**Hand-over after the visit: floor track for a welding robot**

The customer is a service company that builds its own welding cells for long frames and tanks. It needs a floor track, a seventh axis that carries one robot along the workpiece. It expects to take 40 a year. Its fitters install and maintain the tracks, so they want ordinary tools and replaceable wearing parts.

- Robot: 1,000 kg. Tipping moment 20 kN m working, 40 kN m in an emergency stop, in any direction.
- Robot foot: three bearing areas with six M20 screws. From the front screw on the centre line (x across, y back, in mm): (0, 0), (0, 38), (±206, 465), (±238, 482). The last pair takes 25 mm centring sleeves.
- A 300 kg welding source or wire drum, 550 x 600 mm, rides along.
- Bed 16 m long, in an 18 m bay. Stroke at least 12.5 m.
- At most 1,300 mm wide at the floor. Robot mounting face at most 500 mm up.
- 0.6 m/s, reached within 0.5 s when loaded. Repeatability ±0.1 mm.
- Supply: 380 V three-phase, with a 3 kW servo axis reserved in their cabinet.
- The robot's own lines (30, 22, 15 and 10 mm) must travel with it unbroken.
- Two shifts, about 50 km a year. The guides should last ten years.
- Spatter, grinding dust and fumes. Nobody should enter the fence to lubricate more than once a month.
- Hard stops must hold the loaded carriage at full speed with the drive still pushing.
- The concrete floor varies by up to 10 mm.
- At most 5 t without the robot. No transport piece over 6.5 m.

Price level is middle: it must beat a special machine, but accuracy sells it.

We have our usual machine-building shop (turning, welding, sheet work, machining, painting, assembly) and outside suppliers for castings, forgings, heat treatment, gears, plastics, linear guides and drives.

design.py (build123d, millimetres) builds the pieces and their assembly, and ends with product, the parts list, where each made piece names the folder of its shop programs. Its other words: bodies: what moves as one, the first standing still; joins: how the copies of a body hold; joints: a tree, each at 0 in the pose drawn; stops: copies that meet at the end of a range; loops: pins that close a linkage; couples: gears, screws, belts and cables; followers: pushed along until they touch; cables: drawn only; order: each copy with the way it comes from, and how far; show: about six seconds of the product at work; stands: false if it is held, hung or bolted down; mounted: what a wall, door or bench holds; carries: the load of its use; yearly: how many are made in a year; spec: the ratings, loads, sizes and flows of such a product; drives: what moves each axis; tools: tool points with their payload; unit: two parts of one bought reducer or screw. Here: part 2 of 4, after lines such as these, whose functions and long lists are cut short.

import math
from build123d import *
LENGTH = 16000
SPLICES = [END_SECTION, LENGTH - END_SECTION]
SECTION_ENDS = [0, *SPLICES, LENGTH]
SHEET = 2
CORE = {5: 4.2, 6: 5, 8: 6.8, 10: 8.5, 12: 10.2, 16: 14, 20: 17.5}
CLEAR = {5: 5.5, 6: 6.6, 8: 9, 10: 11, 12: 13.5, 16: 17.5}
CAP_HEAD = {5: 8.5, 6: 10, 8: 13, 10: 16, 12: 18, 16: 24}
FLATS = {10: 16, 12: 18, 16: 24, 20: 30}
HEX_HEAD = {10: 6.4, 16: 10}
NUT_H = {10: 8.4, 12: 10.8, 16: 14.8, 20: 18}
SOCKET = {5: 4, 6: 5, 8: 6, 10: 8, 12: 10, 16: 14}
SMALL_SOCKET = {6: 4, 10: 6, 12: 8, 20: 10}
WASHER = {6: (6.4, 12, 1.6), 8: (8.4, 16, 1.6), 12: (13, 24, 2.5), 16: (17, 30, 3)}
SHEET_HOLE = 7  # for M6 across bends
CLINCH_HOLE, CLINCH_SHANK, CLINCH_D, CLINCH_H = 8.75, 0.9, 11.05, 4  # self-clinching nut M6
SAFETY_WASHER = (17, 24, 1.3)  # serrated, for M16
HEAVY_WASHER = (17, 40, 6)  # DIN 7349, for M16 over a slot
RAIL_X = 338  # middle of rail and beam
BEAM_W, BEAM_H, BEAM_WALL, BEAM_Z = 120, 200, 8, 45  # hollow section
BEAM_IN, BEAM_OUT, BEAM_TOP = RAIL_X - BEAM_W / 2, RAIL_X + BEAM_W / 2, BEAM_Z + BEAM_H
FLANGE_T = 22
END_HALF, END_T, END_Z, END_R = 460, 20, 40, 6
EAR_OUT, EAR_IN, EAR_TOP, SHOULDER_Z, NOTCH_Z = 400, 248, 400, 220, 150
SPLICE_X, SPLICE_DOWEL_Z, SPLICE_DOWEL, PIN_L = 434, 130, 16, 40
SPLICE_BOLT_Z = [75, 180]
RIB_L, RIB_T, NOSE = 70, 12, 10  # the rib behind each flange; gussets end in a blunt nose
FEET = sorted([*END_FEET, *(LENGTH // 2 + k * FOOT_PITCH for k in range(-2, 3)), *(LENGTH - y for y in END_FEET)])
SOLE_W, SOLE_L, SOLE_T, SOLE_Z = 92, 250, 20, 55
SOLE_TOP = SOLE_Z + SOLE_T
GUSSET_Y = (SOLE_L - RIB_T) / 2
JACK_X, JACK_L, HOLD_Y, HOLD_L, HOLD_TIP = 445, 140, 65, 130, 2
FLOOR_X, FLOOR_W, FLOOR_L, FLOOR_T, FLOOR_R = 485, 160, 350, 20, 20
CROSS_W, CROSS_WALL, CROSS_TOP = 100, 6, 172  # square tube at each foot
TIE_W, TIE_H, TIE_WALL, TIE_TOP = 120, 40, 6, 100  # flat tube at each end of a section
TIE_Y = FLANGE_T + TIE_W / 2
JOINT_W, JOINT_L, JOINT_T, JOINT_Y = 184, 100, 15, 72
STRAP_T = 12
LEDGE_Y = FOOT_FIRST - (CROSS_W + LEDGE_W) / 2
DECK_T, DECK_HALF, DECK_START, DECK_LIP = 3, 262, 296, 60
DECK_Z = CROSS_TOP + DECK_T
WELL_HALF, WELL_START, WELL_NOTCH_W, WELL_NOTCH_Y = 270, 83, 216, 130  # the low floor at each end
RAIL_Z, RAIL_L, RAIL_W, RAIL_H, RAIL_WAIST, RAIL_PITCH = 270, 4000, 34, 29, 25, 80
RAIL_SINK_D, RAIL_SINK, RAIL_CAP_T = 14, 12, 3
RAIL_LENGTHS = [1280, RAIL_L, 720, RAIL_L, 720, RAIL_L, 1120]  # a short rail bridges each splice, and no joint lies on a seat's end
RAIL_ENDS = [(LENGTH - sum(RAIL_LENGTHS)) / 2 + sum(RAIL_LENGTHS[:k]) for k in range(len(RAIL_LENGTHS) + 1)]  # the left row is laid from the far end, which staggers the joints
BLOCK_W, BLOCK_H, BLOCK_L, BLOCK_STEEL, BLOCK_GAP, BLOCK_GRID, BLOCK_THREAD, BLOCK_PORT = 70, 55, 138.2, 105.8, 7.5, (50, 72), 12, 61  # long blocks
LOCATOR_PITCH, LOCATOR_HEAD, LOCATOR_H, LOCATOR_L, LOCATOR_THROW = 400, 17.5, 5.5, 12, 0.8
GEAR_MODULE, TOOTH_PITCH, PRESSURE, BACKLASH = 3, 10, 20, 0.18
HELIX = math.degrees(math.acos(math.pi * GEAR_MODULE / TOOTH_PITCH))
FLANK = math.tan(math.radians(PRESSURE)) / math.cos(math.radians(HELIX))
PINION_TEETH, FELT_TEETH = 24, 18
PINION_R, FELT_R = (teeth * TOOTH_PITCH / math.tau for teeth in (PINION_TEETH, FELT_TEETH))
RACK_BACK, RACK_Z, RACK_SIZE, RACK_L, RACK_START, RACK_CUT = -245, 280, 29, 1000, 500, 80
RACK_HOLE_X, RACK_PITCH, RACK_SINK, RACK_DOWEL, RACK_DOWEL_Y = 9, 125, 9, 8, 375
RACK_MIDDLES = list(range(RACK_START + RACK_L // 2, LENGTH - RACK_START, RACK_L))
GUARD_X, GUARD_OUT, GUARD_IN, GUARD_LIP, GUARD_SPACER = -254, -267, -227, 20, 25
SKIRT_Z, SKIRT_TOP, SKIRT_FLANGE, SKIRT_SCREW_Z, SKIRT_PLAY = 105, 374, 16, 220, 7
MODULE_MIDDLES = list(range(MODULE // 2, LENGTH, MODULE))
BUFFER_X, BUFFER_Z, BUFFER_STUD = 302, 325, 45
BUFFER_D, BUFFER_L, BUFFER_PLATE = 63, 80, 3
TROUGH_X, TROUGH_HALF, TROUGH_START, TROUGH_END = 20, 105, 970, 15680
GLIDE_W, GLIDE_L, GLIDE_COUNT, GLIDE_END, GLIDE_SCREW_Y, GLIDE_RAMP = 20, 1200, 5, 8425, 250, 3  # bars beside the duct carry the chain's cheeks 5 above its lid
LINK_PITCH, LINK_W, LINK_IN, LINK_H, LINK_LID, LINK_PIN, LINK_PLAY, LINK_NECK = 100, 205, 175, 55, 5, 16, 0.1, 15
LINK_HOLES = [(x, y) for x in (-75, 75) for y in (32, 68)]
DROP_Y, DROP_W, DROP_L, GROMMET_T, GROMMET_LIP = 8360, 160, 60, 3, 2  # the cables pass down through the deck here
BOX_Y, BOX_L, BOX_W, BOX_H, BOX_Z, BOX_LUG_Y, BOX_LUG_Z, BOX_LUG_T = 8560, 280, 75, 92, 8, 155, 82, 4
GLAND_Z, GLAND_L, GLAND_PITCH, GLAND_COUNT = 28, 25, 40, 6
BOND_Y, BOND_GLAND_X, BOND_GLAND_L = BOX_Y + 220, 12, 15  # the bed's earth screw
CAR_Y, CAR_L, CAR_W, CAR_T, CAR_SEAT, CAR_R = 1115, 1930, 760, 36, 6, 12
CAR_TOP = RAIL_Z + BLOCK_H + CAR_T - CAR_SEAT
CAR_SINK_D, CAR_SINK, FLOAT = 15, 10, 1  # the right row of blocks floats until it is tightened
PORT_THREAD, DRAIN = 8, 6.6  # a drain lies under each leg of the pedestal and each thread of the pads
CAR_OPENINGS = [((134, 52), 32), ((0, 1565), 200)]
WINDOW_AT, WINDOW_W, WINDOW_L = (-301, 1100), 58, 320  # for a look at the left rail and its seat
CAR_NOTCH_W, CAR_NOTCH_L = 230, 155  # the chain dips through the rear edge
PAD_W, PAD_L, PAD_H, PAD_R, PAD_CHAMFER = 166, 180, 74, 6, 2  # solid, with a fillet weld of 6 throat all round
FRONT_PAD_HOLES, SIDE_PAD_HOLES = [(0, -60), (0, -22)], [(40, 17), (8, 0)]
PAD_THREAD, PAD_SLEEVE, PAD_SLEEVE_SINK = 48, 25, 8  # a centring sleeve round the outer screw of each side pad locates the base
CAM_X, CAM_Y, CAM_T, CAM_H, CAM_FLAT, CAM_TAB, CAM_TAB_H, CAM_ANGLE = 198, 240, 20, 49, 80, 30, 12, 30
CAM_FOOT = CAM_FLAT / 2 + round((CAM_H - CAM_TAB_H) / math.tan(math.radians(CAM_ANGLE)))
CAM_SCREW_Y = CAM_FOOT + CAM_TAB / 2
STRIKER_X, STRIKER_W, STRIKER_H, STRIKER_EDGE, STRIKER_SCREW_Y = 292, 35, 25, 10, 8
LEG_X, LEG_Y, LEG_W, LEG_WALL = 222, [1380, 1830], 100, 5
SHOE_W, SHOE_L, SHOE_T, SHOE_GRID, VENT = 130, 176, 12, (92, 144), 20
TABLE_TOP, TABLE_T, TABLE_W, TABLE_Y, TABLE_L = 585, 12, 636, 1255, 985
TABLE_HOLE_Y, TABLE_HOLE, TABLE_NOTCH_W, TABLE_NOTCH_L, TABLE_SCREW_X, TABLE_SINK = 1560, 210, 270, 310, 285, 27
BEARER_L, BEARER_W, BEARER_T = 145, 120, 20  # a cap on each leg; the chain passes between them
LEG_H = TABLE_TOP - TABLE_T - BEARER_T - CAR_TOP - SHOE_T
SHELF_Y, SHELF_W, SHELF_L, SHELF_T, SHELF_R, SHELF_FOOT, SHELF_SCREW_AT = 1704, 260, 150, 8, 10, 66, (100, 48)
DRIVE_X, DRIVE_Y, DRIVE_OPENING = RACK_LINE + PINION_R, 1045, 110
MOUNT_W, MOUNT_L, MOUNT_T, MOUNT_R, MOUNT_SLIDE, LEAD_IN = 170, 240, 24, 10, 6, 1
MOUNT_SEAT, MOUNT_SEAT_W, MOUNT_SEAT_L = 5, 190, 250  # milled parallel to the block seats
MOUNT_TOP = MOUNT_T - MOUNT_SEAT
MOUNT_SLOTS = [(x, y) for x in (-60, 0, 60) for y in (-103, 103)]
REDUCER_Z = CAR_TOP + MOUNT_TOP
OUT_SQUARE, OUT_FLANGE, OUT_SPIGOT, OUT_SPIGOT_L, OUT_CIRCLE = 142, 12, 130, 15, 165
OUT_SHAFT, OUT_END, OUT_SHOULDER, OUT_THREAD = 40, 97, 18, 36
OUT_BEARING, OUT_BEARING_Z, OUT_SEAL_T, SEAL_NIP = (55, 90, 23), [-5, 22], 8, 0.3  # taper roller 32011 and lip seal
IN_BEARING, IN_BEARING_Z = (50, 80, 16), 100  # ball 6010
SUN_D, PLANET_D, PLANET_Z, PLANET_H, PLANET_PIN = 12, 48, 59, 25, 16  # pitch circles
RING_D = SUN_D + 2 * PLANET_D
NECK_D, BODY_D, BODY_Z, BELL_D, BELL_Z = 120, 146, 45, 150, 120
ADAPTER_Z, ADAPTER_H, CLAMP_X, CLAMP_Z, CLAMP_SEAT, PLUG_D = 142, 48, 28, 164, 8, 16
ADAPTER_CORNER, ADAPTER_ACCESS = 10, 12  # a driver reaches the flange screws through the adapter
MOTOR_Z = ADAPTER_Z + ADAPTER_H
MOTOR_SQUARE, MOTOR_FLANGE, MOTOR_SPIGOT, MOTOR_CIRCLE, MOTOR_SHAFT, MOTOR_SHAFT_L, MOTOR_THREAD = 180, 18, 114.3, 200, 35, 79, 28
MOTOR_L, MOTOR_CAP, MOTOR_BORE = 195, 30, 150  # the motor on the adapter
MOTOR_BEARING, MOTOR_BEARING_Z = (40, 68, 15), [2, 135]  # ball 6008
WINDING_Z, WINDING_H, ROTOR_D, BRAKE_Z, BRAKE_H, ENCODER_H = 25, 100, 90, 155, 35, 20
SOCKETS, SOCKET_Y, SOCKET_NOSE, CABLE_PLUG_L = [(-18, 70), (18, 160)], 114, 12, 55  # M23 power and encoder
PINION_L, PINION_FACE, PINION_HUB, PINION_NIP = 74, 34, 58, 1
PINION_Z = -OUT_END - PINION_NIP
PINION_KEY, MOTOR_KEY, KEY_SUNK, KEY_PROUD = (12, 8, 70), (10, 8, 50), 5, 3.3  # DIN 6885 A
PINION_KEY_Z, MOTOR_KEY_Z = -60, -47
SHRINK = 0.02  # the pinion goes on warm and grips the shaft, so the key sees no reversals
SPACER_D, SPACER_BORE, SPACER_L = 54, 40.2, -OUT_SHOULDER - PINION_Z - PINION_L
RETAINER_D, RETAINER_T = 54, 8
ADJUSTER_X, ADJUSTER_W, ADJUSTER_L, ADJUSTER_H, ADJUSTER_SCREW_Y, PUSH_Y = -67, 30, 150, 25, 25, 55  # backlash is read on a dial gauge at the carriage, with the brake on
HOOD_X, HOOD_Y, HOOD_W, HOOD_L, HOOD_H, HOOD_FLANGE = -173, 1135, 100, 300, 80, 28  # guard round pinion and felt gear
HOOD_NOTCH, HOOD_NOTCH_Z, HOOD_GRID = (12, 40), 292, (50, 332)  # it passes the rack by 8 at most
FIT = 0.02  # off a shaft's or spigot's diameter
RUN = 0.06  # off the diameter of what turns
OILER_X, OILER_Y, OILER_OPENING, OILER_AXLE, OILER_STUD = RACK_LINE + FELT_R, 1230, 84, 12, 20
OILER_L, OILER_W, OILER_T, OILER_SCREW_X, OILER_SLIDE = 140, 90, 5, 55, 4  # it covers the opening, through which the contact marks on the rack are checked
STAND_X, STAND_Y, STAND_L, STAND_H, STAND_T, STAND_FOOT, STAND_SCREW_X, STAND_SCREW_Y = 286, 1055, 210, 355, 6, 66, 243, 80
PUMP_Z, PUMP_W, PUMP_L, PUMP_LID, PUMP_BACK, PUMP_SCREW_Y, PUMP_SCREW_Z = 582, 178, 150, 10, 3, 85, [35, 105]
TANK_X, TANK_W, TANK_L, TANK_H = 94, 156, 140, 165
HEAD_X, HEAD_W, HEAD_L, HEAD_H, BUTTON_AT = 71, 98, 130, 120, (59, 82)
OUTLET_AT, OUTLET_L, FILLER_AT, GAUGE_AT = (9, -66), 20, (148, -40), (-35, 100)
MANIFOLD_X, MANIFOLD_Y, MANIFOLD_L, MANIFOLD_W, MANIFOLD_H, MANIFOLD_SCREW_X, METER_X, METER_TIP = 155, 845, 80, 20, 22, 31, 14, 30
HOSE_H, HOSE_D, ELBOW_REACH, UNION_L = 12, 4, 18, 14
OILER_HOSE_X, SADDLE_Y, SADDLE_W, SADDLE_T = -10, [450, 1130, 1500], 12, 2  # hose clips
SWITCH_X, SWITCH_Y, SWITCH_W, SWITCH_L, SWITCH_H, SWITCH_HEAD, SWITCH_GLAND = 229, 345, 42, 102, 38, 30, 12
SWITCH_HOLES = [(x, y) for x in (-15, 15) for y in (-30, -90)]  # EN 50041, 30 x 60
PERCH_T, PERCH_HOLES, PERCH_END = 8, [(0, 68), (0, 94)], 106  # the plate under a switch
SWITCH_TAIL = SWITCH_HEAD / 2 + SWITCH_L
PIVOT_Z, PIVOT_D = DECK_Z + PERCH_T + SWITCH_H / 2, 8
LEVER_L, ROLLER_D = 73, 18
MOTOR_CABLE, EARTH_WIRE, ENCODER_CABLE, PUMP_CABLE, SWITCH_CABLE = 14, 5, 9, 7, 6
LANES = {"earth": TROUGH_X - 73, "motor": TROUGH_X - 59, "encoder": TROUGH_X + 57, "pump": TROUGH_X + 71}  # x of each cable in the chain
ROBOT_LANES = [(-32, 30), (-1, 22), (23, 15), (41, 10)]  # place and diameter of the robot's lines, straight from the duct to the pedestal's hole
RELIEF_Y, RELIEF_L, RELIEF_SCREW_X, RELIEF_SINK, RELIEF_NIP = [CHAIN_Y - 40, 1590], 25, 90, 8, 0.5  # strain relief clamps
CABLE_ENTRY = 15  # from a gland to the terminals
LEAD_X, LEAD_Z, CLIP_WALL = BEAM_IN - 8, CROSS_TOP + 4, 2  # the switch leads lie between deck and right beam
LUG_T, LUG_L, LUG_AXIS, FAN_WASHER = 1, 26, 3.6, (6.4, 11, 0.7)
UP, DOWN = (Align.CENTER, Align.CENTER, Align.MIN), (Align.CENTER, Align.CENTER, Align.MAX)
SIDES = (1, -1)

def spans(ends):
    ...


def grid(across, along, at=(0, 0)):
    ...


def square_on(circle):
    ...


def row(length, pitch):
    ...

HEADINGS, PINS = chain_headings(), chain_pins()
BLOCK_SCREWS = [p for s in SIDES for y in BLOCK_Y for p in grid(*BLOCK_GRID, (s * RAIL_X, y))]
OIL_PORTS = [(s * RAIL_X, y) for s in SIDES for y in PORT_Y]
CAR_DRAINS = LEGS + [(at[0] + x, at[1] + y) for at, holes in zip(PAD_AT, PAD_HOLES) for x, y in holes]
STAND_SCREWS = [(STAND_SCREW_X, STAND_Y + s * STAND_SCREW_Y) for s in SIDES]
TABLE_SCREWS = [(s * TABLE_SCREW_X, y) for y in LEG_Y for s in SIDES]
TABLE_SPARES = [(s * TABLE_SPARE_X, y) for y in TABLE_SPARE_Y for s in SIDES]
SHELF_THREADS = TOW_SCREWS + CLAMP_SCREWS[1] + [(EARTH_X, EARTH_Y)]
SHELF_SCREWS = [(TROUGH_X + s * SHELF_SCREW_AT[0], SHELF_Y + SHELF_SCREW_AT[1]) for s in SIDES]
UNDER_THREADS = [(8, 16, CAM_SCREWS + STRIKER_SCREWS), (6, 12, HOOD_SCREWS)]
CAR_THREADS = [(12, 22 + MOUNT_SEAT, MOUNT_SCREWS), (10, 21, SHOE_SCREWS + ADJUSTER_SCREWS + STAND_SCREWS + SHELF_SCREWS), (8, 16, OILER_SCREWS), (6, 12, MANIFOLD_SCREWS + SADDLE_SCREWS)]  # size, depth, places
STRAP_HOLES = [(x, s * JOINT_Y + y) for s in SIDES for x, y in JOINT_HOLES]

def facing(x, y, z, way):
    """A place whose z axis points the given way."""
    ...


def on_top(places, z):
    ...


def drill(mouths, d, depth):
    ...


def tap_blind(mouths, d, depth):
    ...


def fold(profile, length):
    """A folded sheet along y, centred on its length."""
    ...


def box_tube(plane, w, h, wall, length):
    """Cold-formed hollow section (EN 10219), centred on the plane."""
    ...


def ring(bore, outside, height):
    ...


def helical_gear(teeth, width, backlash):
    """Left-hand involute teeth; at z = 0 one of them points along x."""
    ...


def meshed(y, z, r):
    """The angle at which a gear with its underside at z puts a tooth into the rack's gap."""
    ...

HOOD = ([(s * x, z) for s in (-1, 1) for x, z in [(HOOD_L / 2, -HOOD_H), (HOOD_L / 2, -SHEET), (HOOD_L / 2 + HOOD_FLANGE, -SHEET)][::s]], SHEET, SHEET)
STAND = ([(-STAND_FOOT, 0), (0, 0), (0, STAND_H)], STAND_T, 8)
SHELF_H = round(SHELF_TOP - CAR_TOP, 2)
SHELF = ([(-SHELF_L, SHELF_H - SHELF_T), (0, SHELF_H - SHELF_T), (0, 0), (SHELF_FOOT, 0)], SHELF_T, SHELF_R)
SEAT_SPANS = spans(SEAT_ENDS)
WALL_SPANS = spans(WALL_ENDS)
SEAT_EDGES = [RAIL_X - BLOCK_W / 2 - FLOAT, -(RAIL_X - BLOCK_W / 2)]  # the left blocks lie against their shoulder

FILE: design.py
def make_carriage_plate():
    openings = CAR_OPENINGS + [((DRIVE_X, DRIVE_Y), DRIVE_OPENING), ((OILER_X, OILER_Y), OILER_OPENING)]
    with BuildPart() as plate:
        with BuildSketch() as outline:
            Rectangle(CAR_W, CAR_L, align=(Align.CENTER, Align.MIN))
            with Locations((TROUGH_X, CAR_L)):
                Rectangle(CAR_NOTCH_W, 2 * CAR_NOTCH_L, mode=Mode.SUBTRACT)
            fillet(outline.vertices(), CAR_R)
            with Locations(WINDOW_AT):
                RectangleRounded(WINDOW_W, WINDOW_L, CAR_R, mode=Mode.SUBTRACT)
            for at, d in openings:
                with Locations(at):
                    Circle(d / 2, mode=Mode.SUBTRACT)
        extrude(amount=-CAR_T)
        with BuildSketch():
            with Locations((DRIVE_X, DRIVE_Y)):
                RectangleRounded(MOUNT_SEAT_W, MOUNT_SEAT_L, END_R)
        extrude(amount=-MOUNT_SEAT, mode=Mode.SUBTRACT)
        with Locations(*[(edge + s * BLOCK_W, CAR_L / 2, -CAR_T) for edge, s in zip(SEAT_EDGES, SIDES)]):
            Box(2 * BLOCK_W, CAR_L, CAR_SEAT, align=UP, mode=Mode.SUBTRACT)
        drill(on_top(BLOCK_SCREWS, 0), CLEAR[8], CAR_T)
        drill(on_top(BLOCK_SCREWS, 0), CAR_SINK_D, CAR_SINK)
        drill(on_top(CAR_DRAINS, 0), DRAIN, CAR_T)
        drill(on_top(OIL_PORTS, 0), CORE[6], CAR_T)
        drill(on_top(OIL_PORTS, 0), 6, PORT_THREAD)
        for d, depth, places in CAR_THREADS:
            tap_blind(on_top(places, 0), d, depth)
        for d, depth, places in UNDER_THREADS:
            tap_blind([facing(x, y, -CAR_T, (0, 0, -1)) for x, y in places], d, depth)
    return plate.part


def robot_pad(screws, sleeves):
    with BuildPart() as pad:
        with BuildSketch():
            RectangleRounded(PAD_W, PAD_L, PAD_R)
        extrude(amount=-PAD_H)
        chamfer(pad.faces().sort_by(Axis.Z)[-1].edges(), PAD_CHAMFER)
        tap_blind(on_top(screws, 0), 20, PAD_THREAD)
        drill(on_top(screws, 0), DRAIN, PAD_H)
        drill(on_top(sleeves, 0), PAD_SLEEVE, PAD_SLEEVE_SINK)
    return pad.part


def make_front_pad():
    return robot_pad(FRONT_PAD_HOLES, [])


def make_right_pad():
    return robot_pad(SIDE_PAD_HOLES, SIDE_PAD_HOLES[:1])


def make_left_pad():
    return mirror(make_right_pad(), about=Plane.YZ)


def make_switch_cam():
    half = [(CAM_FOOT + CAM_TAB, 0), (CAM_FOOT + CAM_TAB, CAM_TAB_H), (CAM_FOOT, CAM_TAB_H), (CAM_FLAT / 2, CAM_H)]
    with BuildPart() as cam:
        with BuildSketch() as outline:
            Polygon(*[(s * x, y) for s in SIDES for x, y in half[::s]], align=None)
            fillet(outline.vertices().group_by(Axis.Y)[-1], CAM_T)
        extrude(amount=CAM_T / 2, both=True)
        drill([facing(s * CAM_SCREW_Y, CAM_TAB_H, 0, (0, 1, 0)) for s in SIDES], CLEAR[8], CAM_TAB_H)
    return cam.part


def make_buffer_striker():
    with BuildPart() as striker:
        with Locations((STRIKER_W / 2 - STRIKER_EDGE, 0)):
            Box(STRIKER_W, STRIKER_W, STRIKER_H, align=DOWN)
        drill(on_top([(0, s * STRIKER_SCREW_Y) for s in SIDES], 0), CLEAR[8], STRIKER_H)
    return striker.part


def make_gear_guard():
    with BuildPart() as guard:
        add(fold(HOOD, HOOD_W))
        with Locations((0, HOOD_W / 2, HOOD_NOTCH_Z - CAR_TOP + CAR_T)):
            Box(2 * HOOD_L, 2 * HOOD_NOTCH[0], HOOD_NOTCH[1], mode=Mode.SUBTRACT)
        drill(on_top(grid(*HOOD_GRID[::-1]), 0), SHEET_HOLE, SHEET)
    return guard.part


def make_gear_guard_cheek():
    with BuildPart() as cheek:
        with BuildSketch():
            RectangleRounded(HOOD_H, HOOD_L, 2 * SHEET, align=(Align.MIN, Align.CENTER))
        extrude(amount=SHEET)
    return cheek.part


def make_pedestal_shoe():
    with BuildPart() as shoe:
        with BuildSketch():
            RectangleRounded(SHOE_W, SHOE_L, END_R)
            Circle(VENT / 2, mode=Mode.SUBTRACT)
        extrude(amount=SHOE_T)
        drill(on_top(grid(*SHOE_GRID), SHOE_T), CLEAR[10], SHOE_T)
    return shoe.part


def make_pedestal_leg():
    return box_tube(Plane.XY, LEG_W, LEG_W, LEG_WALL, LEG_H)


def make_pedestal_bearer():
    with BuildPart() as bearer:
        with Locations(((BEARER_L - BEARER_W) / 2, 0)):
            Box(BEARER_L, BEARER_W, BEARER_T, align=DOWN)
        drill(on_top([(TABLE_SCREW_X - LEG_X, 0)], 0), 12, BEARER_T)
    return bearer.part


SHELF_MOUTHS = on_top([(y - SHELF_Y, TROUGH_X - x) for x, y in SHELF_THREADS], SHELF_H)


def make_chain_shelf():
    """It runs along its own x."""
    with BuildPart() as shelf:
        add(fold(SHELF, SHELF_W))
        drill(SHELF_MOUTHS, 6, SHELF_T)
        drill(on_top([(y - SHELF_Y, TROUGH_X - x) for x, y in SHELF_SCREWS], SHELF_T), CLEAR[10], SHELF_T)
    return shelf.part


def make_pedestal_top():
    with BuildPart() as top:
        with BuildSketch() as outline:
            Rectangle(TABLE_W, TABLE_L, align=(Align.CENTER, Align.MIN))
            with Locations((0, TABLE_L)):
                Rectangle(TABLE_NOTCH_W, 2 * TABLE_NOTCH_L, mode=Mode.SUBTRACT)
            fillet(outline.vertices(), END_R)
            with Locations((0, TABLE_HOLE_Y - TABLE_Y)):
                Circle(TABLE_HOLE / 2, mode=Mode.SUBTRACT)
        extrude(amount=-TABLE_T)
        with Locations(*[(x, y - TABLE_Y) for x, y in TABLE_SCREWS]):
            CounterSinkHole(CLEAR[12] / 2, TABLE_SINK / 2, counter_sink_angle=90)
        drill(on_top([(x, y - TABLE_Y) for x, y in TABLE_SPARES], 0), 12, TABLE_T)
    return top.part


def make_reducer_plate():
    with BuildPart() as plate:
        with BuildSketch():
            RectangleRounded(MOUNT_W, MOUNT_L, MOUNT_R)
            Circle(OUT_SPIGOT / 2, mode=Mode.SUBTRACT)
        extrude(amount=-MOUNT_T)
        chamfer(plate.faces().sort_by(Axis.Z)[-1].inner_wires()[0].edges(), LEAD_IN)
        with BuildSketch():
            with Locations(*MOUNT_SLOTS):
                SlotCenterToCenter(MOUNT_SLIDE, CLEAR[12])
        extrude(amount=-MOUNT_T, mode=Mode.SUBTRACT)
        drill(on_top(square_on(OUT_CIRCLE), 0), 10, MOUNT_T)
    return plate.part


def make_mesh_adjuster():
    with BuildPart() as block:
        Box(ADJUSTER_W, ADJUSTER_L, ADJUSTER_H, align=UP)
        drill(on_top([(0, s * ADJUSTER_SCREW_Y) for s in SIDES], ADJUSTER_H), CLEAR[10], ADJUSTER_H)
        drill([facing(ADJUSTER_W / 2, s * PUSH_Y, ADJUSTER_H / 2, (1, 0, 0)) for s in SIDES], 10, ADJUSTER_W)
    return block.part


def turned_ring(bore, outside, height):
    with BuildPart() as piece:
        add(ring(bore, outside, height))
        chamfer(piece.edges().filter_by(GeomType.CIRCLE), LEAD_IN / 2)
    return piece.part


def make_pinion_spacer():
    return turned_ring(SPACER_BORE, SPACER_D, SPACER_L)


def make_pinion_retainer():
    return turned_ring(CLEAR[16], RETAINER_D, RETAINER_T)


def make_oiler_bracket():
    with BuildPart() as bracket:
        with BuildSketch():
            RectangleRounded(OILER_L, OILER_W, END_R)
            Circle(CLEAR[10] / 2, mode=Mode.SUBTRACT)
            with GridLocations(2 * OILER_SCREW_X, 1, 2, 1):
                SlotCenterToCenter(OILER_SLIDE, CLEAR[8], mode=Mode.SUBTRACT)
        extrude(amount=OILER_T)
    return bracket.part


PUMP_SCREWS = [(s * PUMP_SCREW_Y, z) for z in PUMP_SCREW_Z for s in SIDES]


def make_pump_stand():
    with BuildPart() as stand:
        add(fold(STAND, STAND_L))
        drill(on_top([(x - STAND_X, y - STAND_Y) for x, y in STAND_SCREWS], STAND_T), CLEAR[10], STAND_T)
        drill([facing(0, y, PUMP_Z + z - CAR_TOP, (1, 0, 0)) for y, z in PUMP_SCREWS], 6, STAND_T)
    return stand.part


# ---------------------------------------------------------------- bought guides, racks, pinion and chain

def rail_bar(length, play=0):
    w, n, h = RAIL_W / 2 + play, RAIL_WAIST / 2 + play, RAIL_H + play
    half = [(w - 1, 0), (w, 1), (w, 13), (n, 17), (n, 20), (w, 23), (w, h - 1.5), (w - 1.5, h)]
    with BuildPart() as bar:
        with BuildSketch(Plane.XZ):
            Polygon(*[(s * x, z) for s in SIDES for x, z in half[::s]], align=None)
        extrude(amount=length / 2, both=True)
    return bar.part


def make_guide_rail(length):
    mouths = on_top([(0, y) for y in row(length, RAIL_PITCH)], RAIL_H)
    with BuildPart() as rail:
        add(rail_bar(length))
        drill(mouths, CLEAR[8], RAIL_H)
        drill(mouths, RAIL_SINK_D, RAIL_SINK)
    return rail.part


def make_rail_cap():
    with BuildPart() as cap:
        Cylinder(RAIL_SINK_D / 2, RAIL_CAP_T, align=DOWN)
    return cap.part


def make_guide_block():
    with BuildPart() as block:
        with Locations((0, 0, BLOCK_GAP)):
            Box(BLOCK_W, BLOCK_STEEL, BLOCK_H - BLOCK_GAP, align=UP)
            chamfer(block.edges().filter_by(Axis.Y), LEAD_IN / 2)
            Box(BLOCK_W - 2, BLOCK_L, BLOCK_H - BLOCK_GAP - 2.5, align=UP)  # end caps with wipers
        with Locations((0, BLOCK_PORT, BLOCK_H)):
            Cylinder(5, 3, align=DOWN)  # sealed oil port under the carriage plate
            Cylinder(1.5, BLOCK_H - RAIL_H, align=DOWN, mode=Mode.SUBTRACT)
        add(rail_bar(BLOCK_L, RUN), mode=Mode.SUBTRACT)
        drill(on_top(grid(*BLOCK_GRID), BLOCK_H), 8, BLOCK_THREAD)
    return block.part


def rack(start, end):
    """A right-hand helical rack with its back on x = 0; at half height a gap lies on y = 0."""
    lean = math.tan(math.radians(HELIX))
    root, count = RACK_SIZE - 2.25 * GEAR_MODULE, RACK_L // TOOTH_PITCH // 2 + 2
    wide, narrow = TOOTH_PITCH / 4 + GEAR_MODULE * FLANK, TOOTH_PITCH / 4 - 1.25 * GEAR_MODULE * FLANK
    gap = [(RACK_SIZE, -wide), (root, -narrow), (root, narrow), (RACK_SIZE, wide)]
    teeth = [(x, k * TOOTH_PITCH + y - lean * RACK_SIZE / 2) for k in range(-count, count + 1) for x, y in gap]
    screws = on_top([(RACK_HOLE_X, y) for y in row(RACK_L, RACK_PITCH) if start < y < end], RACK_SIZE)
    with BuildPart() as bar:
        with BuildSketch():
            Polygon((0, teeth[0][1]), *teeth, (0, teeth[-1][1]), align=None)
        extrude(amount=RACK_SIZE * math.hypot(1, lean), dir=Vector(0, lean, 1).normalized())
        with Locations((0, (start + end) / 2, 0)):
            Box(3 * RACK_SIZE, end - start, 3 * RACK_SIZE, mode=Mode.INTERSECT)
        chamfer(bar.edges().filter_by(Axis.Y).group_by(Axis.X)[0], LEAD_IN)
        drill(screws, CLEAR[8], RACK_SIZE)
        drill(screws, RAIL_SINK_D, RACK_SINK)
        drill(on_top([(RACK_HOLE_X, s * RACK_DOWEL_Y) for s in SIDES], RACK_SIZE), RACK_DOWEL, RACK_SIZE)
    return bar.part


def make_rack():
    return rack(-RACK_L / 2, RACK_L / 2)


def make_near_rack():
    return rack(RACK_CUT - RACK_L / 2, RACK_L / 2)


def make_far_rack():
    return rack(-RACK_L / 2, RACK_L / 2 - RACK_CUT)


def make_pinion():
    with BuildPart() as pinion:
        add(helical_gear(PINION_TEETH, PINION_FACE, BACKLASH))
        Cylinder(PINION_HUB / 2, PINION_L, align=UP)
        Cylinder(OUT_SHAFT / 2, PINION_L, align=UP, mode=Mode.SUBTRACT)
        ends = pinion.faces().filter_by(Plane.XY).sort_by(Axis.Z)
        chamfer(ends[-1].edges() + ends[0].inner_wires()[0].edges(), LEAD_IN)
        Box(OUT_SHAFT / 2 + KEY_PROUD, PINION_KEY[0], PINION_L, align=(Align.MIN, Align.CENTER, Align.MIN), mode=Mode.SUBTRACT)
    return pinion.part


def link(pin=True, eye=True, lids=SIDES):
    """A closed chain link from its pins at y = 0 to its eyes at one pitch; it bends toward +z."""
    cheek = (LINK_W - LINK_IN) / 4
    layers = [(pin, LINK_IN / 2, 0, LINK_NECK / 2), (eye, LINK_IN / 2 + cheek + LINK_PLAY / 2, LINK_PITCH, LINK_PITCH - LINK_NECK / 2)]
    with BuildPart() as piece:
        with Locations((LINK_IN / 2 + cheek, LINK_PITCH / 2, 0)):
            Box(2 * cheek, LINK_PITCH - 2 * LINK_NECK, LINK_H)
        drill([facing(LINK_W / 2, 0, 0, (1, 0, 0)), facing(LINK_IN / 2, LINK_PITCH, 0, (-1, 0, 0))], LINK_H + 1, cheek + LINK_PLAY / 2)
        for wanted, x, centre, neck in layers:
            if wanted:
                with BuildSketch(Plane.YZ.offset(x)):
                    with Locations((centre, 0)):
                        Circle(LINK_H / 2)
                    with Locations((neck, 0)):
                        Rectangle(LINK_NECK, LINK_H)
                extrude(amount=cheek - LINK_PLAY / 2)
        if pin:
            with Locations(facing(LINK_IN / 2, 0, 0, (1, 0, 0))):
                Cylinder((LINK_PIN - LINK_PLAY) / 2, 2 * cheek, align=UP)
        if eye:
            drill([facing(LINK_W / 2, LINK_PITCH, 0, (1, 0, 0))], LINK_PIN, cheek)
        mirror(about=Plane.YZ)
        for side in lids:
            with Locations((0, LINK_PITCH / 2, side * (LINK_H - LINK_LID) / 2)):
                Box(LINK_IN - 1, LINK_PITCH - (20 if side > 0 else 6), LINK_LID)
                Box(LINK_IN + 1, LINK_PITCH - LINK_H - 5, LINK_LID)
        if len(lids) == 1:
            drill(on_top(LINK_HOLES, LINK_H / 2), CLEAR[6], LINK_H)
    return piece.part


def make_chain_link():
    return link()


def make_chain_anchor():
    return link(pin=False, lids=[-1])


def make_chain_tow_end():
    return link(eye=False, lids=[1])


# ---------------------------------------------------------------- bought reducer (z = 0 on its mounting face) and motor

PLANETS = list(PolarLocations((SUN_D + PLANET_D) / 2, 3))


def keyway(size, radius, z):
    """The room of a round-ended key in a shaft, on its +x side."""
    with BuildPart() as room:
        with BuildSketch(Plane.YZ.offset(radius - KEY_SUNK)):
            with Locations((0, z)):
                SlotOverall(size[2], size[0], rotation=90)
        extrude(amount=size[1])
    return room.part


def make_reducer_flange():
    with BuildPart() as flange:
        with BuildSketch():
            RectangleRounded(OUT_SQUARE, OUT_SQUARE, MOUNT_R)
        extrude(amount=OUT_FLANGE)
        Cylinder((OUT_SPIGOT - 2 * FIT) / 2, OUT_SPIGOT_L, align=DOWN)
        chamfer(flange.faces().sort_by(Axis.Z)[0].edges(), LEAD_IN)
        Hole(OUT_BEARING[1] / 2)
        drill(on_top(square_on(OUT_CIRCLE), OUT_FLANGE), CLEAR[10], OUT_FLANGE)
    return flange.part


def make_reducer_housing():
    seam = (BODY_Z + BELL_Z) / 2
    outside = [(NECK_D, OUT_FLANGE), (NECK_D, BODY_Z - 8), (BODY_D, BODY_Z), (BODY_D, seam - 1), (BODY_D - 2, seam), (BODY_D, seam + 1), (BODY_D, BELL_Z - 5), (BELL_D, BELL_Z), (BELL_D, ADAPTER_Z)]
    inside = [(IN_BEARING[1], ADAPTER_Z), (IN_BEARING[1], IN_BEARING_Z - 5), (RING_D, IN_BEARING_Z - 5), (RING_D, BODY_Z), (OUT_BEARING[1], BODY_Z), (OUT_BEARING[1], OUT_FLANGE)]
    with BuildPart() as housing:
        with BuildSketch(Plane.XZ):
            Polygon(*[(d / 2, z) for d, z in outside + inside], align=None)
        revolve(axis=Axis.Z)
    return housing.part


def make_reducer_adapter():
    with BuildPart() as adapter:
        with BuildSketch() as outline:
            Rectangle(MOTOR_SQUARE, MOTOR_SQUARE)
            chamfer(outline.vertices(), ADAPTER_CORNER)
        extrude(amount=-ADAPTER_H)
        drill(on_top([(0, 0)], 0), MOTOR_SPIGOT, 6)
        chamfer(adapter.faces().sort_by(Axis.Z)[-1].edges(), LEAD_IN)
        Hole(45)
        drill(on_top(square_on(MOTOR_CIRCLE), 0), 12, MOTOR_THREAD)
        drill(on_top(square_on(OUT_CIRCLE), 0), ADAPTER_ACCESS, ADAPTER_H)
        drill([facing(CLAMP_X, -MOTOR_SQUARE / 2, CLAMP_Z - MOTOR_Z, (0, -1, 0))], PLUG_D, MOTOR_SQUARE / 2)
    return adapter.part


def make_reducer_output():
    with BuildPart() as shaft:
        Cylinder((OUT_SHAFT + SHRINK) / 2, OUT_END, align=DOWN)
        chamfer(shaft.faces().sort_by(Axis.Z)[0].edges(), LEAD_IN)
        with Locations((0, 0, -OUT_SHOULDER)):
            Cylinder((OUT_BEARING[0] - RUN) / 2, OUT_SHOULDER + BODY_Z + RUN, align=UP)
        with Locations((0, 0, BODY_Z + RUN)):
            Cylinder(OUT_BEARING[0] / 2 + 5, 3, align=UP)
        with Locations((0, 0, PLANET_Z)):
            Cylinder(RING_D / 2 - 4, PLANET_Z - BODY_Z - 3, align=DOWN)  # planet carrier
            with Locations(*PLANETS):
                Cylinder(PLANET_PIN / 2, PLANET_H, align=UP)
        add(keyway(PINION_KEY, OUT_SHAFT / 2, PINION_KEY_Z), mode=Mode.SUBTRACT)
        drill([facing(0, 0, -OUT_END, (0, 0, -1))], 16, OUT_THREAD)
    return shaft.part


def make_reducer_planet():
    return ring(PLANET_PIN, PLANET_D - 0.4, PLANET_H)


def make_reducer_input():
    top = CLAMP_Z + 12
    with BuildPart() as hub:
        with Locations((0, 0, top)):
            Cylinder(SUN_D / 2, top - PLANET_Z - 1, align=DOWN)
            Cylinder((IN_BEARING[0] - RUN) / 2, top - IN_BEARING_Z + 4, align=DOWN)
            Cylinder(38, 24, align=DOWN)  # slit clamping collar
            Box(40, 2, 40, align=(Align.MIN, Align.CENTER, Align.MAX), mode=Mode.SUBTRACT)
        with Locations((0, 0, MOTOR_Z)):
            Cylinder(MOTOR_SHAFT / 2, MOTOR_SHAFT_L + 1, align=DOWN, mode=Mode.SUBTRACT)
            Box(MOTOR_SHAFT / 2 + KEY_PROUD, MOTOR_KEY[0], MOTOR_SHAFT_L, align=(Align.MAX, Align.CENTER, Align.MAX), mode=Mode.SUBTRACT)
        drill([facing(CLAMP_X, 0, CLAMP_Z, (0, -1, 0))], 8, 40)
        drill([facing(CLAMP_X, 0, CLAMP_Z, (0, 1, 0))], CLEAR[8], 40)
        drill([facing(CLAMP_X, -CLAMP_SEAT, CLAMP_Z, (0, 1, 0))], RAIL_SINK_D, 40)
    return hub.part


def make_output_bearing():
    return ring(*OUT_BEARING)


def make_output_seal():
    shaft, bore, wall = OUT_BEARING[0] / 2, OUT_BEARING[1] / 2, 2
    lip = [(shaft + wall + 1, wall), (shaft + wall - SEAL_NIP, OUT_SEAL_T - 1), (shaft - SEAL_NIP, OUT_SEAL_T - 1), (shaft - SEAL_NIP, OUT_SEAL_T - 3), (shaft + 1, 0)]
    with BuildPart() as seal:
        with BuildSketch(Plane.XZ):
            Polygon((bore + SEAL_NIP, 0), (bore + SEAL_NIP, OUT_SEAL_T), (bore - wall, OUT_SEAL_T), (bore - wall, wall), *lip, align=None)
        revolve(axis=Axis.Z)
    return seal.part


def make_input_bearing():
    return ring(*IN_BEARING)


def make_adapter_plug():
    with BuildPart() as plug:
        Cylinder(PLUG_D / 2, 8, align=DOWN)
        Cylinder(PLUG_D / 2 + 2, 1.5, align=UP)
    return plug.part


def make_motor_housing():
    with BuildPart() as housing:
        with BuildSketch():
            RectangleRounded(MOTOR_SQUARE, MOTOR_SQUARE, CAR_R)
        extrude(amount=MOTOR_FLANGE)
        with BuildSketch() as body:
            RegularPolygon(MOTOR_SQUARE / 2 - 2, 8, major_radius=False, rotation=22.5)
            fillet(body.vertices(), CAR_R)
        extrude(amount=MOTOR_L)
        Cylinder(55, MOTOR_L + MOTOR_CAP, align=UP)
        fillet(housing.faces().sort_by(Axis.Z)[-1].edges(), 5)
        Cylinder((MOTOR_SPIGOT - 2 * FIT) / 2, 3.2, align=DOWN)
        for x, z in SOCKETS:
            with Locations((x, SOCKET_Y, z)):
                Cylinder(23 / 2, SOCKET_NOSE, align=DOWN)
                with Locations((0, 14, 0)):
                    Box(28, 44, 28, align=(Align.CENTER, Align.MAX, Align.MIN))
        drill(on_top([(0, 0)], MOTOR_L + ENCODER_H), MOTOR_BEARING[1], 2 * MOTOR_L)
        drill(on_top([(0, 0)], WINDING_Z + WINDING_H), MOTOR_BORE, WINDING_H)
        drill(on_top([(0, 0)], BRAKE_Z + BRAKE_H), MOTOR_BORE, BRAKE_H)
        drill(on_top(square_on(MOTOR_CIRCLE), MOTOR_FLANGE), CLEAR[12], MOTOR_FLANGE)
    return housing.part


def make_motor_rotor():
    with BuildPart() as rotor:
        Cylinder((MOTOR_SHAFT - FIT) / 2, MOTOR_SHAFT_L, align=DOWN)
        chamfer(rotor.faces().sort_by(Axis.Z)[0].edges(), LEAD_IN)
        Cylinder((MOTOR_BEARING[0] - RUN) / 2, MOTOR_L + ENCODER_H - 2, align=UP)
        with Locations((0, 0, MOTOR_BEARING_Z[0] + MOTOR_BEARING[2] + RUN)):
            Cylinder(MOTOR_BEARING[0] / 2 + 3, MOTOR_BEARING_Z[1] - MOTOR_BEARING_Z[0] - MOTOR_BEARING[2] - 2 * RUN, align=UP)
        with Locations((0, 0, WINDING_Z + WINDING_H / 2)):
            Cylinder(ROTOR_D / 2, WINDING_H - 20)
        add(keyway(MOTOR_KEY, MOTOR_SHAFT / 2, MOTOR_KEY_Z), mode=Mode.SUBTRACT)
    return rotor.part


def make_motor_stator():
    return ring(ROTOR_D + 1.5, MOTOR_BORE, WINDING_H)


def make_motor_bearing():
    return ring(*MOTOR_BEARING)


def make_motor_brake():
    return ring(MOTOR_BEARING[0] + 1, MOTOR_BORE, BRAKE_H)


def make_motor_encoder():
    return ring(MOTOR_BEARING[0] + 1, MOTOR_BEARING[1], ENCODER_H)


def make_cable_plug():
    with BuildPart() as plug:
        Cylinder(13.5, CABLE_PLUG_L - 15, align=DOWN)
        Cylinder(10, CABLE_PLUG_L, align=DOWN)
        drill(on_top([(0, 0)], 0), 23, SOCKET_NOSE + 1)
    return plug.part


# ---------------------------------------------------------------- other bought units

def make_felt_gear():
    with BuildPart() as gear:
        add(helical_gear(FELT_TEETH, RACK_SIZE, BACKLASH))
        Hole(OILER_AXLE / 2)
    return gear.part


def make_felt_gear_axle():
    shoulder = CAR_TOP - RACK_Z
    with BuildPart() as axle:
        with Locations((0, 0, -RUN)):
            Cylinder(12, 3, align=DOWN)
            Cylinder((OILER_AXLE - RUN) / 2, shoulder, align=UP)
        with Locations((0, 0, shoulder)):
            Cylinder(12, shoulder - RACK_SIZE - RUN, align=DOWN)
            Cylinder(10 / 2, OILER_STUD, align=UP)
        drill(on_top([(0, 0)], shoulder + OILER_STUD), 6, PORT_THREAD)
        drill(on_top([(0, 0)], shoulder + OILER_STUD), 3, shoulder + OILER_STUD - 10)
        drill([facing(OILER_AXLE, 0, RACK_SIZE / 2, (1, 0, 0))], 2, 2 * OILER_AXLE)
    return axle.part


def make_oil_elbow():
    with BuildPart() as elbow:
        Box(10, 10, HOSE_H + 5, align=UP)
        Cylinder(6 / 2, PORT_THREAD - 2, align=DOWN)
        with BuildSketch(Plane.YZ):
            with Locations((0, HOSE_H)):
                RegularPolygon(4, 6, major_radius=False)
        extrude(amount=ELBOW_REACH)
        drill(on_top([(0, 0)], HOSE_H + 2), 3, HOSE_H + PORT_THREAD)
        drill([facing(ELBOW_REACH, 0, HOSE_H, (1, 0, 0))], 2.5, ELBOW_REACH)
    return elbow.part


def distributor(outlets, unions):
    with BuildPart() as block:
        Box(MANIFOLD_L, MANIFOLD_W, MANIFOLD_H, align=UP)
        meters = [facing(x, s * METER_TIP, HOSE_H, (0, s, 0)) for x, s in outlets]
        ends = [facing(s * (MANIFOLD_L / 2 + UNION_L), 0, HOSE_H, (s, 0, 0)) for s in unions]
        for mouth in meters + ends:
            with BuildSketch(Plane(mouth)):
                RegularPolygon(5.5, 6, major_radius=False)
            extrude(amount=-METER_TIP)
        drill(meters + ends, 2.5, UNION_L)
        drill(on_top([(s * MANIFOLD_SCREW_X, 0) for s in SIDES], MANIFOLD_H), CLEAR[6], MANIFOLD_H)
    return block.part


def make_right_distributor():
    return distributor([(METER_X, 1), (METER_X, -1), (-METER_X, -1)], SIDES)


def make_left_distributor():
    return distributor([(i * METER_X, j) for i in SIDES for j in SIDES], [1])


def make_pump_head():
    with BuildPart() as pump:
        with BuildSketch():
            RectangleRounded(PUMP_W, PUMP_L, 3, align=(Align.MIN, Align.CENTER))
        extrude(amount=PUMP_LID)
        with BuildSketch(Plane.XY.offset(PUMP_LID)):
            with Locations((HEAD_X, 0)):
                RectangleRounded(HEAD_W, HEAD_L, END_R)
        extrude(amount=HEAD_H)
        fillet(pump.faces().sort_by(Axis.Z)[-1].edges(), 4)
        Box(PUMP_BACK, 2 * PUMP_SCREW_Y + 24, HEAD_H, align=(Align.MIN, Align.CENTER, Align.MIN))
        with Locations(OUTLET_AT):
            Cylinder(5, OUTLET_L, align=DOWN)
        drill([facing(PUMP_BACK, y, z, (1, 0, 0)) for y, z in PUMP_SCREWS], SHEET_HOLE, PUMP_BACK)
        drill([facing(BUTTON_AT[0], HEAD_L / 2, BUTTON_AT[1], (0, 1, 0))], PUMP_CABLE, CABLE_ENTRY)
    return pump.part


def make_pump_tank():
    with BuildPart() as tank:
        with BuildSketch():
            RectangleRounded(TANK_W, TANK_L, 22)
        extrude(amount=-TANK_H, taper=2)
        fillet(tank.faces().sort_by(Axis.Z)[0].edges(), 10)
        with BuildSketch():
            RectangleRounded(TANK_W - 8, TANK_L - 8, 18)
        extrude(amount=6 - TANK_H, taper=2, mode=Mode.SUBTRACT)
    return tank.part


def knob(d, height, edge):
    with BuildPart() as piece:
        Cylinder(d / 2, height, align=UP)
        fillet(piece.faces().sort_by(Axis.Z)[-1].edges(), edge)
    return piece.part


def make_pump_filler_cap():
    return knob(44, 28, 8)


def make_pump_button():
    return knob(24, 10, 3)


def gland(d, length, cable):
    with BuildPart() as nut:
        add(knob(d - 2, length, 4))
        add(hexagon(d, 0, length / 2))
        Hole(cable / 2)
    return nut.part


def make_pump_gland():
    return gland(20, GLAND_L, PUMP_CABLE)

def make_pump_gauge():
    with BuildPart() as gauge:
        Cylinder(7, 8, align=UP)
        with Locations((0, 0, 8)):
            add(knob(44, 24, 2))
        drill(on_top([(0, 0)], 32), 38, 1.5)
    return gauge.part


def make_switch_body():
    with BuildPart() as body:
        with Locations((0, -SWITCH_HEAD / 2, 0)):
            Box(SWITCH_W, SWITCH_L, SWITCH_H, align=(Align.CENTER, Align.MAX, Align.MIN))
        fillet(body.edges().filter_by(Axis.Z), 4)
        drill(on_top(SWITCH_HOLES, SWITCH_H), CLEAR[5], SWITCH_H)
        drill(on_top(SWITCH_HOLES, SWITCH_H), CAP_HEAD[5] + 1, 5)
        drill([facing(0, -SWITCH_TAIL, SWITCH_H / 2, (0, -1, 0))], SWITCH_CABLE, CABLE_ENTRY)
    return body.part


def make_switch_head():
    with BuildPart() as head:
        Box(SWITCH_HEAD, SWITCH_HEAD, SWITCH_HEAD)
        fillet(head.edges().filter_by(Axis.Y), 3)
        drill([facing(-SWITCH_HEAD / 2, 0, 0, (-1, 0, 0))], PIVOT_D, SWITCH_HEAD - 5)
    return head.part


def make_switch_gland():
    return gland(22, SWITCH_GLAND, SWITCH_CABLE)


def make_switch_lever():
    with BuildPart() as lever:
        with BuildSketch(Plane.YZ.offset(4)):
            with Locations((0, LEVER_L / 2)):
                SlotCenterToCenter(LEVER_L, 12, rotation=90)
        extrude(amount=3)
        with BuildSketch(Plane.YZ):
            with Locations((0, 0), (0, LEVER_L)):
                Circle(ROLLER_D / 2)  # hub and roller
        extrude(amount=4, both=True)
        with Locations(facing(0, 0, 0, (1, 0, 0))):
            Cylinder((PIVOT_D - RUN) / 2, SWITCH_X - CAM_X + SWITCH_HEAD / 2 - 5 - RUN, align=UP)
    return lever.part


def make_buffer_stud():
    with BuildPart() as stud:
        Cylinder(12 / 2, BUFFER_STUD, align=DOWN)
        chamfer(stud.faces().sort_by(Axis.Z)[0].edges(), LEAD_IN)
        Cylinder(BUFFER_D / 2, BUFFER_PLATE, align=UP)
    return stud.part


def make_buffer():
    return knob(BUFFER_D, BUFFER_L - BUFFER_PLATE, 4)


GLANDS = row(GLAND_COUNT * GLAND_PITCH, GLAND_PITCH)


def make_connector_box():
    sockets = [facing(-BOX_W, y, BOX_H / 2, (-1, 0, 0)) for y in row(BOX_L - 40, 60)]
    with BuildPart() as box:
        with BuildSketch(Plane.YZ):
            RectangleRounded(BOX_L, BOX_H, END_R, align=(Align.CENTER, Align.MIN))
        extrude(amount=-BOX_W)
        with BuildSketch(Plane.YZ):
            with Locations((0, BOX_LUG_Z - BOX_Z)):
                SlotCenterToCenter(2 * BOX_LUG_Y, 24)
        extrude(amount=-BOX_LUG_T)
        with Locations(*[facing(0, y, GLAND_Z - BOX_Z, (1, 0, 0)) for y in GLANDS]):
            Cylinder(12, GLAND_L, align=UP)
        with Locations(facing(-BOND_GLAND_X, BOX_L / 2, GLAND_Z - BOX_Z, (0, 1, 0))):
            add(gland(15, BOND_GLAND_L, EARTH_WIRE))
        with Locations(*sockets):  # M23: motor, encoder, pump, switches
            Box(26, 26, 3, align=UP)
            Cylinder(23 / 2, 18, align=UP)
        drill([place * Pos(0, 0, 18) for place in sockets], 19, 12)
        drill([facing(0, s * BOX_LUG_Y, BOX_LUG_Z - BOX_Z, (1, 0, 0)) for s in SIDES], CLEAR[6], BOX_LUG_T)
    return box.part


def make_earth_lug():
    with BuildPart() as lug:
        with BuildSketch():
            Circle(6)
            Rectangle(5, LUG_L - 5, align=(Align.CENTER, Align.MIN))
            Circle(3.2, mode=Mode.SUBTRACT)
        extrude(amount=LUG_T)
        with Locations(facing(0, LUG_L, LUG_AXIS, (0, 1, 0))):
            Cylinder(3.5, 14, align=DOWN)
    return lug.part


def make_cable_clip():
    with BuildPart() as clip:
        with BuildSketch(Plane.XZ):
            with Locations((BEAM_IN - LEAD_X, -SWITCH_CABLE / 2)):
                Rectangle(CLIP_WALL, 2 * SADDLE_W, align=(Align.MAX, Align.MIN))
            Circle(SWITCH_CABLE / 2 + CLIP_WALL)
            Rectangle(BEAM_IN - LEAD_X, SWITCH_CABLE, align=(Align.MIN, Align.CENTER))
            Circle(SWITCH_CABLE / 2, mode=Mode.SUBTRACT)
            Rectangle(SWITCH_CABLE - CLIP_WALL, SWITCH_CABLE, align=(Align.CENTER, Align.MIN), mode=Mode.SUBTRACT)
        extrude(amount=SADDLE_W / 2, both=True)
        drill([facing(BEAM_IN - LEAD_X, 0, SADDLE_W, (1, 0, 0))], CLEAR[6], CLIP_WALL)
    return clip.part


def make_relief_half():
    """Half of a split clamp; its grooves are narrower than the cables."""
    own = [(x - TROUGH_X, d) for x, d in zip(LANES.values(), (EARTH_WIRE, MOTOR_CABLE, ENCODER_CABLE, PUMP_CABLE))]
    with BuildPart() as half:
        Box(LINK_W, RELIEF_L, LINK_H / 2, align=UP)
        chamfer(half.faces().sort_by(Axis.Z)[-1].edges().filter_by(Axis.X), GLIDE_RAMP)  # the chain glides over it
        for x, d in own + ROBOT_LANES:
            drill([facing(x, RELIEF_L / 2, 0, (0, 1, 0))], d - RELIEF_NIP, RELIEF_L)
        with Locations(*[(s * RELIEF_SCREW_X, 0, LINK_H / 2) for s in SIDES]):
            CounterBoreHole(CLEAR[6] / 2, (CAP_HEAD[6] + 1) / 2, RELIEF_SINK)
    return half.part


def make_deck_grommet():
    with BuildPart() as grommet:
        with BuildSketch():
            SlotOverall(DROP_W + 2 * GROMMET_LIP, DROP_L + 2 * GROMMET_LIP)
            SlotOverall(DROP_W - 2 * GROMMET_T, DROP_L - 2 * GROMMET_T, mode=Mode.SUBTRACT)
        extrude(amount=DECK_T / 2 + GROMMET_T, both=True)
        with BuildSketch():
            Rectangle(2 * DROP_W, 2 * DROP_L)
            SlotOverall(DROP_W, DROP_L, mode=Mode.SUBTRACT)
        extrude(amount=DECK_T / 2, both=True, mode=Mode.SUBTRACT)
    return grommet.part


def make_hose_clip():
    with BuildPart() as clip:
        Box(2 * HOSE_D, SADDLE_W, HOSE_H + HOSE_D, align=UP)
        Box(1.5 * SADDLE_W, SADDLE_W, SADDLE_T, align=(Align.MIN, Align.CENTER, Align.MIN))
        drill([facing(0, SADDLE_W / 2, HOSE_H, (0, 1, 0))], HOSE_D, SADDLE_W)
        with Locations((0, 0, HOSE_H)):
            Box(HOSE_D - 1, SADDLE_W, HOSE_D, align=UP, mode=Mode.SUBTRACT)
        drill(on_top([(SADDLE_W, 0)], SADDLE_T), CLEAR[6], SADDLE_T)
    return clip.part


def make_earth_washer():
    return ring(*FAN_WASHER)


def make_guard_spacer():
    return ring(6.4, 12, GUARD_SPACER)


# ---------------------------------------------------------------- standard parts

def hexagon(flats, z, height):
    with BuildPart() as prism:
        with BuildSketch(Plane.XY.offset(z)):
            RegularPolygon(flats / 2, 6, major_radius=False)
        extrude(amount=height)
    return prism.part


def make_cap_screw(d, length):
    with BuildPart() as screw:
        Cylinder(d / 2, length, align=DOWN)
        Cylinder(CAP_HEAD[d] / 2, d, align=UP)
        add(hexagon(SOCKET[d], d, -0.55 * d), mode=Mode.SUBTRACT)
    return screw.part


def make_button_screw(d, length):
    rim, top = 0.875 * d, 0.55 * d
    with BuildPart() as screw:
        with BuildSketch(Plane.XZ):
            with BuildLine():
                Polyline((0.42 * d, top), (0, top), (0, -length), (d / 2, -length), (d / 2, 0), (rim, 0), (rim, 0.08 * d))
                RadiusArc((0.42 * d, top), (rim, 0.08 * d), rim)
            make_face()
        revolve(axis=Axis.Z)
        add(hexagon(SMALL_SOCKET[d], top, -0.35 * d), mode=Mode.SUBTRACT)
    return screw.part


def make_countersunk_screw(d, length):
    with BuildPart() as screw:
        Cylinder(d / 2, length, align=DOWN)
        Cone(d / 2, 1.12 * d, 0.62 * d, align=DOWN)
        add(hexagon(SMALL_SOCKET[d], 0, -0.4 * d), mode=Mode.SUBTRACT)
    return screw.part


def make_hex_bolt(d, length):
    with BuildPart() as bolt:
        Cylinder(d / 2, length, align=DOWN)
        add(hexagon(FLATS[d], 0, HEX_HEAD[d]))
    return bolt.part


def make_set_screw(d, length):
    with BuildPart() as screw:
        Cylinder(d / 2, length, align=DOWN)
        add(hexagon(SMALL_SOCKET[d], 0, -0.6 * d), mode=Mode.SUBTRACT)
    return screw.part


def make_eccentric_screw():
    with BuildPart() as screw:
        Cylinder(10 / 2, LOCATOR_L, align=DOWN)
        with Locations((0, LOCATOR_THROW)):
            add(knob(LOCATOR_HEAD, LOCATOR_H, 2))
        add(hexagon(SMALL_SOCKET[10], LOCATOR_H, -4), mode=Mode.SUBTRACT)
    return screw.part


def make_clinch_nut():
    with BuildPart() as nut:
        Cylinder(CLINCH_D / 2, CLINCH_H, align=UP)
        Cylinder(CLINCH_HOLE / 2, CLINCH_SHANK, align=DOWN)
        Hole(6 / 2)
    return nut.part


def make_spring_pin(d, length):
    with BuildPart() as pin:
        add(make_dowel(d, length))
        Hole(d / 2 - 3)
        Box(d, 2, length, align=(Align.MIN, Align.CENTER, Align.MIN), mode=Mode.SUBTRACT)
    return pin.part


def make_safety_washer():
    return ring(*SAFETY_WASHER)


def make_heavy_washer():
    return ring(*HEAVY_WASHER)


def make_nut(d):
    with BuildPart() as nut:
        add(hexagon(FLATS[d], 0, NUT_H[d]))
        Hole(d / 2)
    return nut.part


def make_washer(d):
    return ring(*WASHER[d])


def make_dowel(d, length):
    with BuildPart() as pin:
        Cylinder(d / 2, length, align=UP)
        chamfer(pin.edges().filter_by(GeomType.CIRCLE), d / 10)
    return pin.part


def make_key(size):
    return keyway(size, KEY_SUNK, 0)


# ---------------------------------------------------------------- where each copy lies

HALF_TURN, UPRIGHT, OVER = Rot(0, 0, 180), Rot(90, 0, 0), Rot(180, 0, 0)
BED_ENDS = [Location(), Pos(0, LENGTH, 0) * HALF_TURN]  # y points into the bed
SECTION_FACES = [place for a, b in spans(SECTION_ENDS) for place in (Pos(0, a, 0), Pos(0, b, 0) * HALF_TURN)]
CARRIAGE = Pos(0, CAR_Y, CAR_TOP)
REDUCER = CARRIAGE * Pos(DRIVE_X, DRIVE_Y, MOUNT_TOP)
OUTPUT = REDUCER * Rot(0, 0, meshed(DRIVE_Y, REDUCER_Z + PINION_Z, PINION_R))
MOTOR = REDUCER * Pos(0, 0, MOTOR_Z)
OILER = Pos(OILER_X, CAR_Y + OILER_Y, RACK_Z)
PUMP = Pos(STAND_X, CAR_Y + STAND_Y, PUMP_Z)
SWITCH_AT = [SWITCH_Y, LENGTH - SWITCH_Y]
SWITCHES = [Location((SWITCH_X, y, DECK_Z + PERCH_T), angle) for y, angle in zip(SWITCH_AT, (0, 180))]
LINKS = [Location(pin, (angle, 0, 0)) for pin, angle in zip(PINS, HEADINGS)]


def pairs(x, stations, z, turn=Location()):
    """A right and a left copy at each station; each one's x points outward."""
    return [place * turn for y in stations for place in (Pos(x, y, z), Pos(-x, y, z) * HALF_TURN)]


def middles(all_spans, *picked):
    return [sum(all_spans[k]) / 2 for k in picked]


def along(x, stations, z):
    return [Pos(x, y, z) for y in stations]


def at_ends(places):
    return [end * place for end in BED_ENDS for place in places]


def on_carriage(places, z=0):
    return [CARRIAGE * place for place in on_top(places, z)]


def skirts(*modules):
    return at_ends([Pos(BEAM_OUT, MODULE_MIDDLES[k], SKIRT_Z) for k in modules])


def walls(*picked):
    return [Pos(TROUGH_X, 0, 0) * place for place in pairs(TROUGH_HALF, middles(WALL_SPANS, *picked), DECK_Z)]


def rails(*picked):
    return at_ends(along(RAIL_X, middles(spans(RAIL_ENDS), *picked), RAIL_Z))


def on_end_plate(x, heights, out):
    return at_ends([facing(s * x, -END_T - out, z, (0, -1, 0)) for z in heights for s in SIDES])


def at_splices(heights, offset, way):
    return [facing(s * SPLICE_X, y + way * offset, z, (0, way, 0)) for y in SPLICES for z in heights for s in SIDES]


def halves(x, y, z):
    return [Pos(x, y, z) * OVER, Pos(x, y, z)]


OUTWARD = Rot(0, 90, 0)
BOND = Location(Plane((-BEAM_OUT, BOND_Y, BOX_LUG_Z), x_dir=(0, 1, 0), z_dir=(-1, 0, 0)))
HOLD_DOWNS = [y + s * HOLD_Y for y in FEET for s in SIDES]
RAIL_SCREWS = [LENGTH / 2 + y for y in row(sum(RAIL_LENGTHS), RAIL_PITCH)]
RACK_SCREWS = [m + y for m in RACK_MIDDLES for y in row(RACK_L, RACK_PITCH)][1:-1]
LOCATORS = [(a + b) / 2 + y for a, b in SEAT_SPANS for y in row(b - a, LOCATOR_PITCH)]

PLACES = {
    "End beam": pairs(RAIL_X, middles(spans(SECTION_ENDS), 0, 2), BEAM_Z + BEAM_H / 2),
    "Middle beam": pairs(RAIL_X, [LENGTH / 2], BEAM_Z + BEAM_H / 2),
    "Cross tube": along(0, FEET, CROSS_TOP - CROSS_W / 2),
    "Tie tube": [face * Pos(0, TIE_Y, TIE_TOP - TIE_H / 2) for face in SECTION_FACES],
    "Joint pad": [face * Pos(0, JOINT_Y, TIE_TOP) for face in SECTION_FACES],
    "Floor ledge": at_ends([Pos(0, LEDGE_Y, TIE_TOP)]),
    "Beam flange": [face * place for face in SECTION_FACES for place in pairs(RAIL_X, [FLANGE_T / 2], END_Z, UPRIGHT)],
    "Flange rib": [face * Pos(s * BEAM_OUT, FLANGE_T, SHOULDER_Z - RIB_T / 2) * Rot(0, 90 - 90 * s, 0) for face in SECTION_FACES for s in SIDES],
    "Foot sole": pairs(JACK_X, FEET, SOLE_Z),
    "Foot gusset": pairs(BEAM_OUT, [y + s * GUSSET_Y for y in FEET for s in SIDES], SOLE_TOP, UPRIGHT),
    "Rail seat": pairs(RAIL_X, middles(SEAT_SPANS, 0, 1, 6, 7), RAIL_Z),
    "Short rail seat": pairs(RAIL_X, middles(SEAT_SPANS, 2, 5), RAIL_Z),
    "Long rail seat": pairs(RAIL_X, middles(SEAT_SPANS, 3, 4), RAIL_Z),
    "Rack bar": along(RACK_BACK, middles(SEAT_SPANS, 0, 1, 6, 7), RACK_Z),
    "Near short rack bar": along(RACK_BACK, middles(SEAT_SPANS, 2), RACK_Z),
    "Near long rack bar": along(RACK_BACK, middles(SEAT_SPANS, 3), RACK_Z),
    "Far long rack bar": along(RACK_BACK, middles(SEAT_SPANS, 4), RACK_Z),
    "Far short rack bar": along(RACK_BACK, middles(SEAT_SPANS, 5), RACK_Z),
    "Floor plate": pairs(FLOOR_X, FEET, 0),
    "Jack screw": pairs(JACK_X, FEET, FLOOR_T + JACK_L),
    "Jack nut": pairs(JACK_X, FEET, SOLE_TOP),
    "Foot bolt": pairs(JACK_X, HOLD_DOWNS, HOLD_TIP + HOLD_L),
    "Foot nut": pairs(JACK_X, HOLD_DOWNS, SOLE_TOP + HEAVY_WASHER[2]),
    "Foot washer": pairs(JACK_X, HOLD_DOWNS, SOLE_TOP),
    "Splice dowel": at_splices([SPLICE_DOWEL_Z], -PIN_L / 2, 1),
    "Splice bolt": at_splices(SPLICE_BOLT_Z, FLANGE_T, -1),
    "Splice nut": at_splices(SPLICE_BOLT_Z, FLANGE_T, 1),
    "Splice strap": along(0, SPLICES, TIE_TOP + JOINT_T),
    "Strap screw": on_top([(x, y + at) for at in SPLICES for x, y in STRAP_HOLES], TIE_TOP + JOINT_T + STRAP_T),
    "End floor": at_ends([Pos(0, WELL_START, TIE_TOP)]),
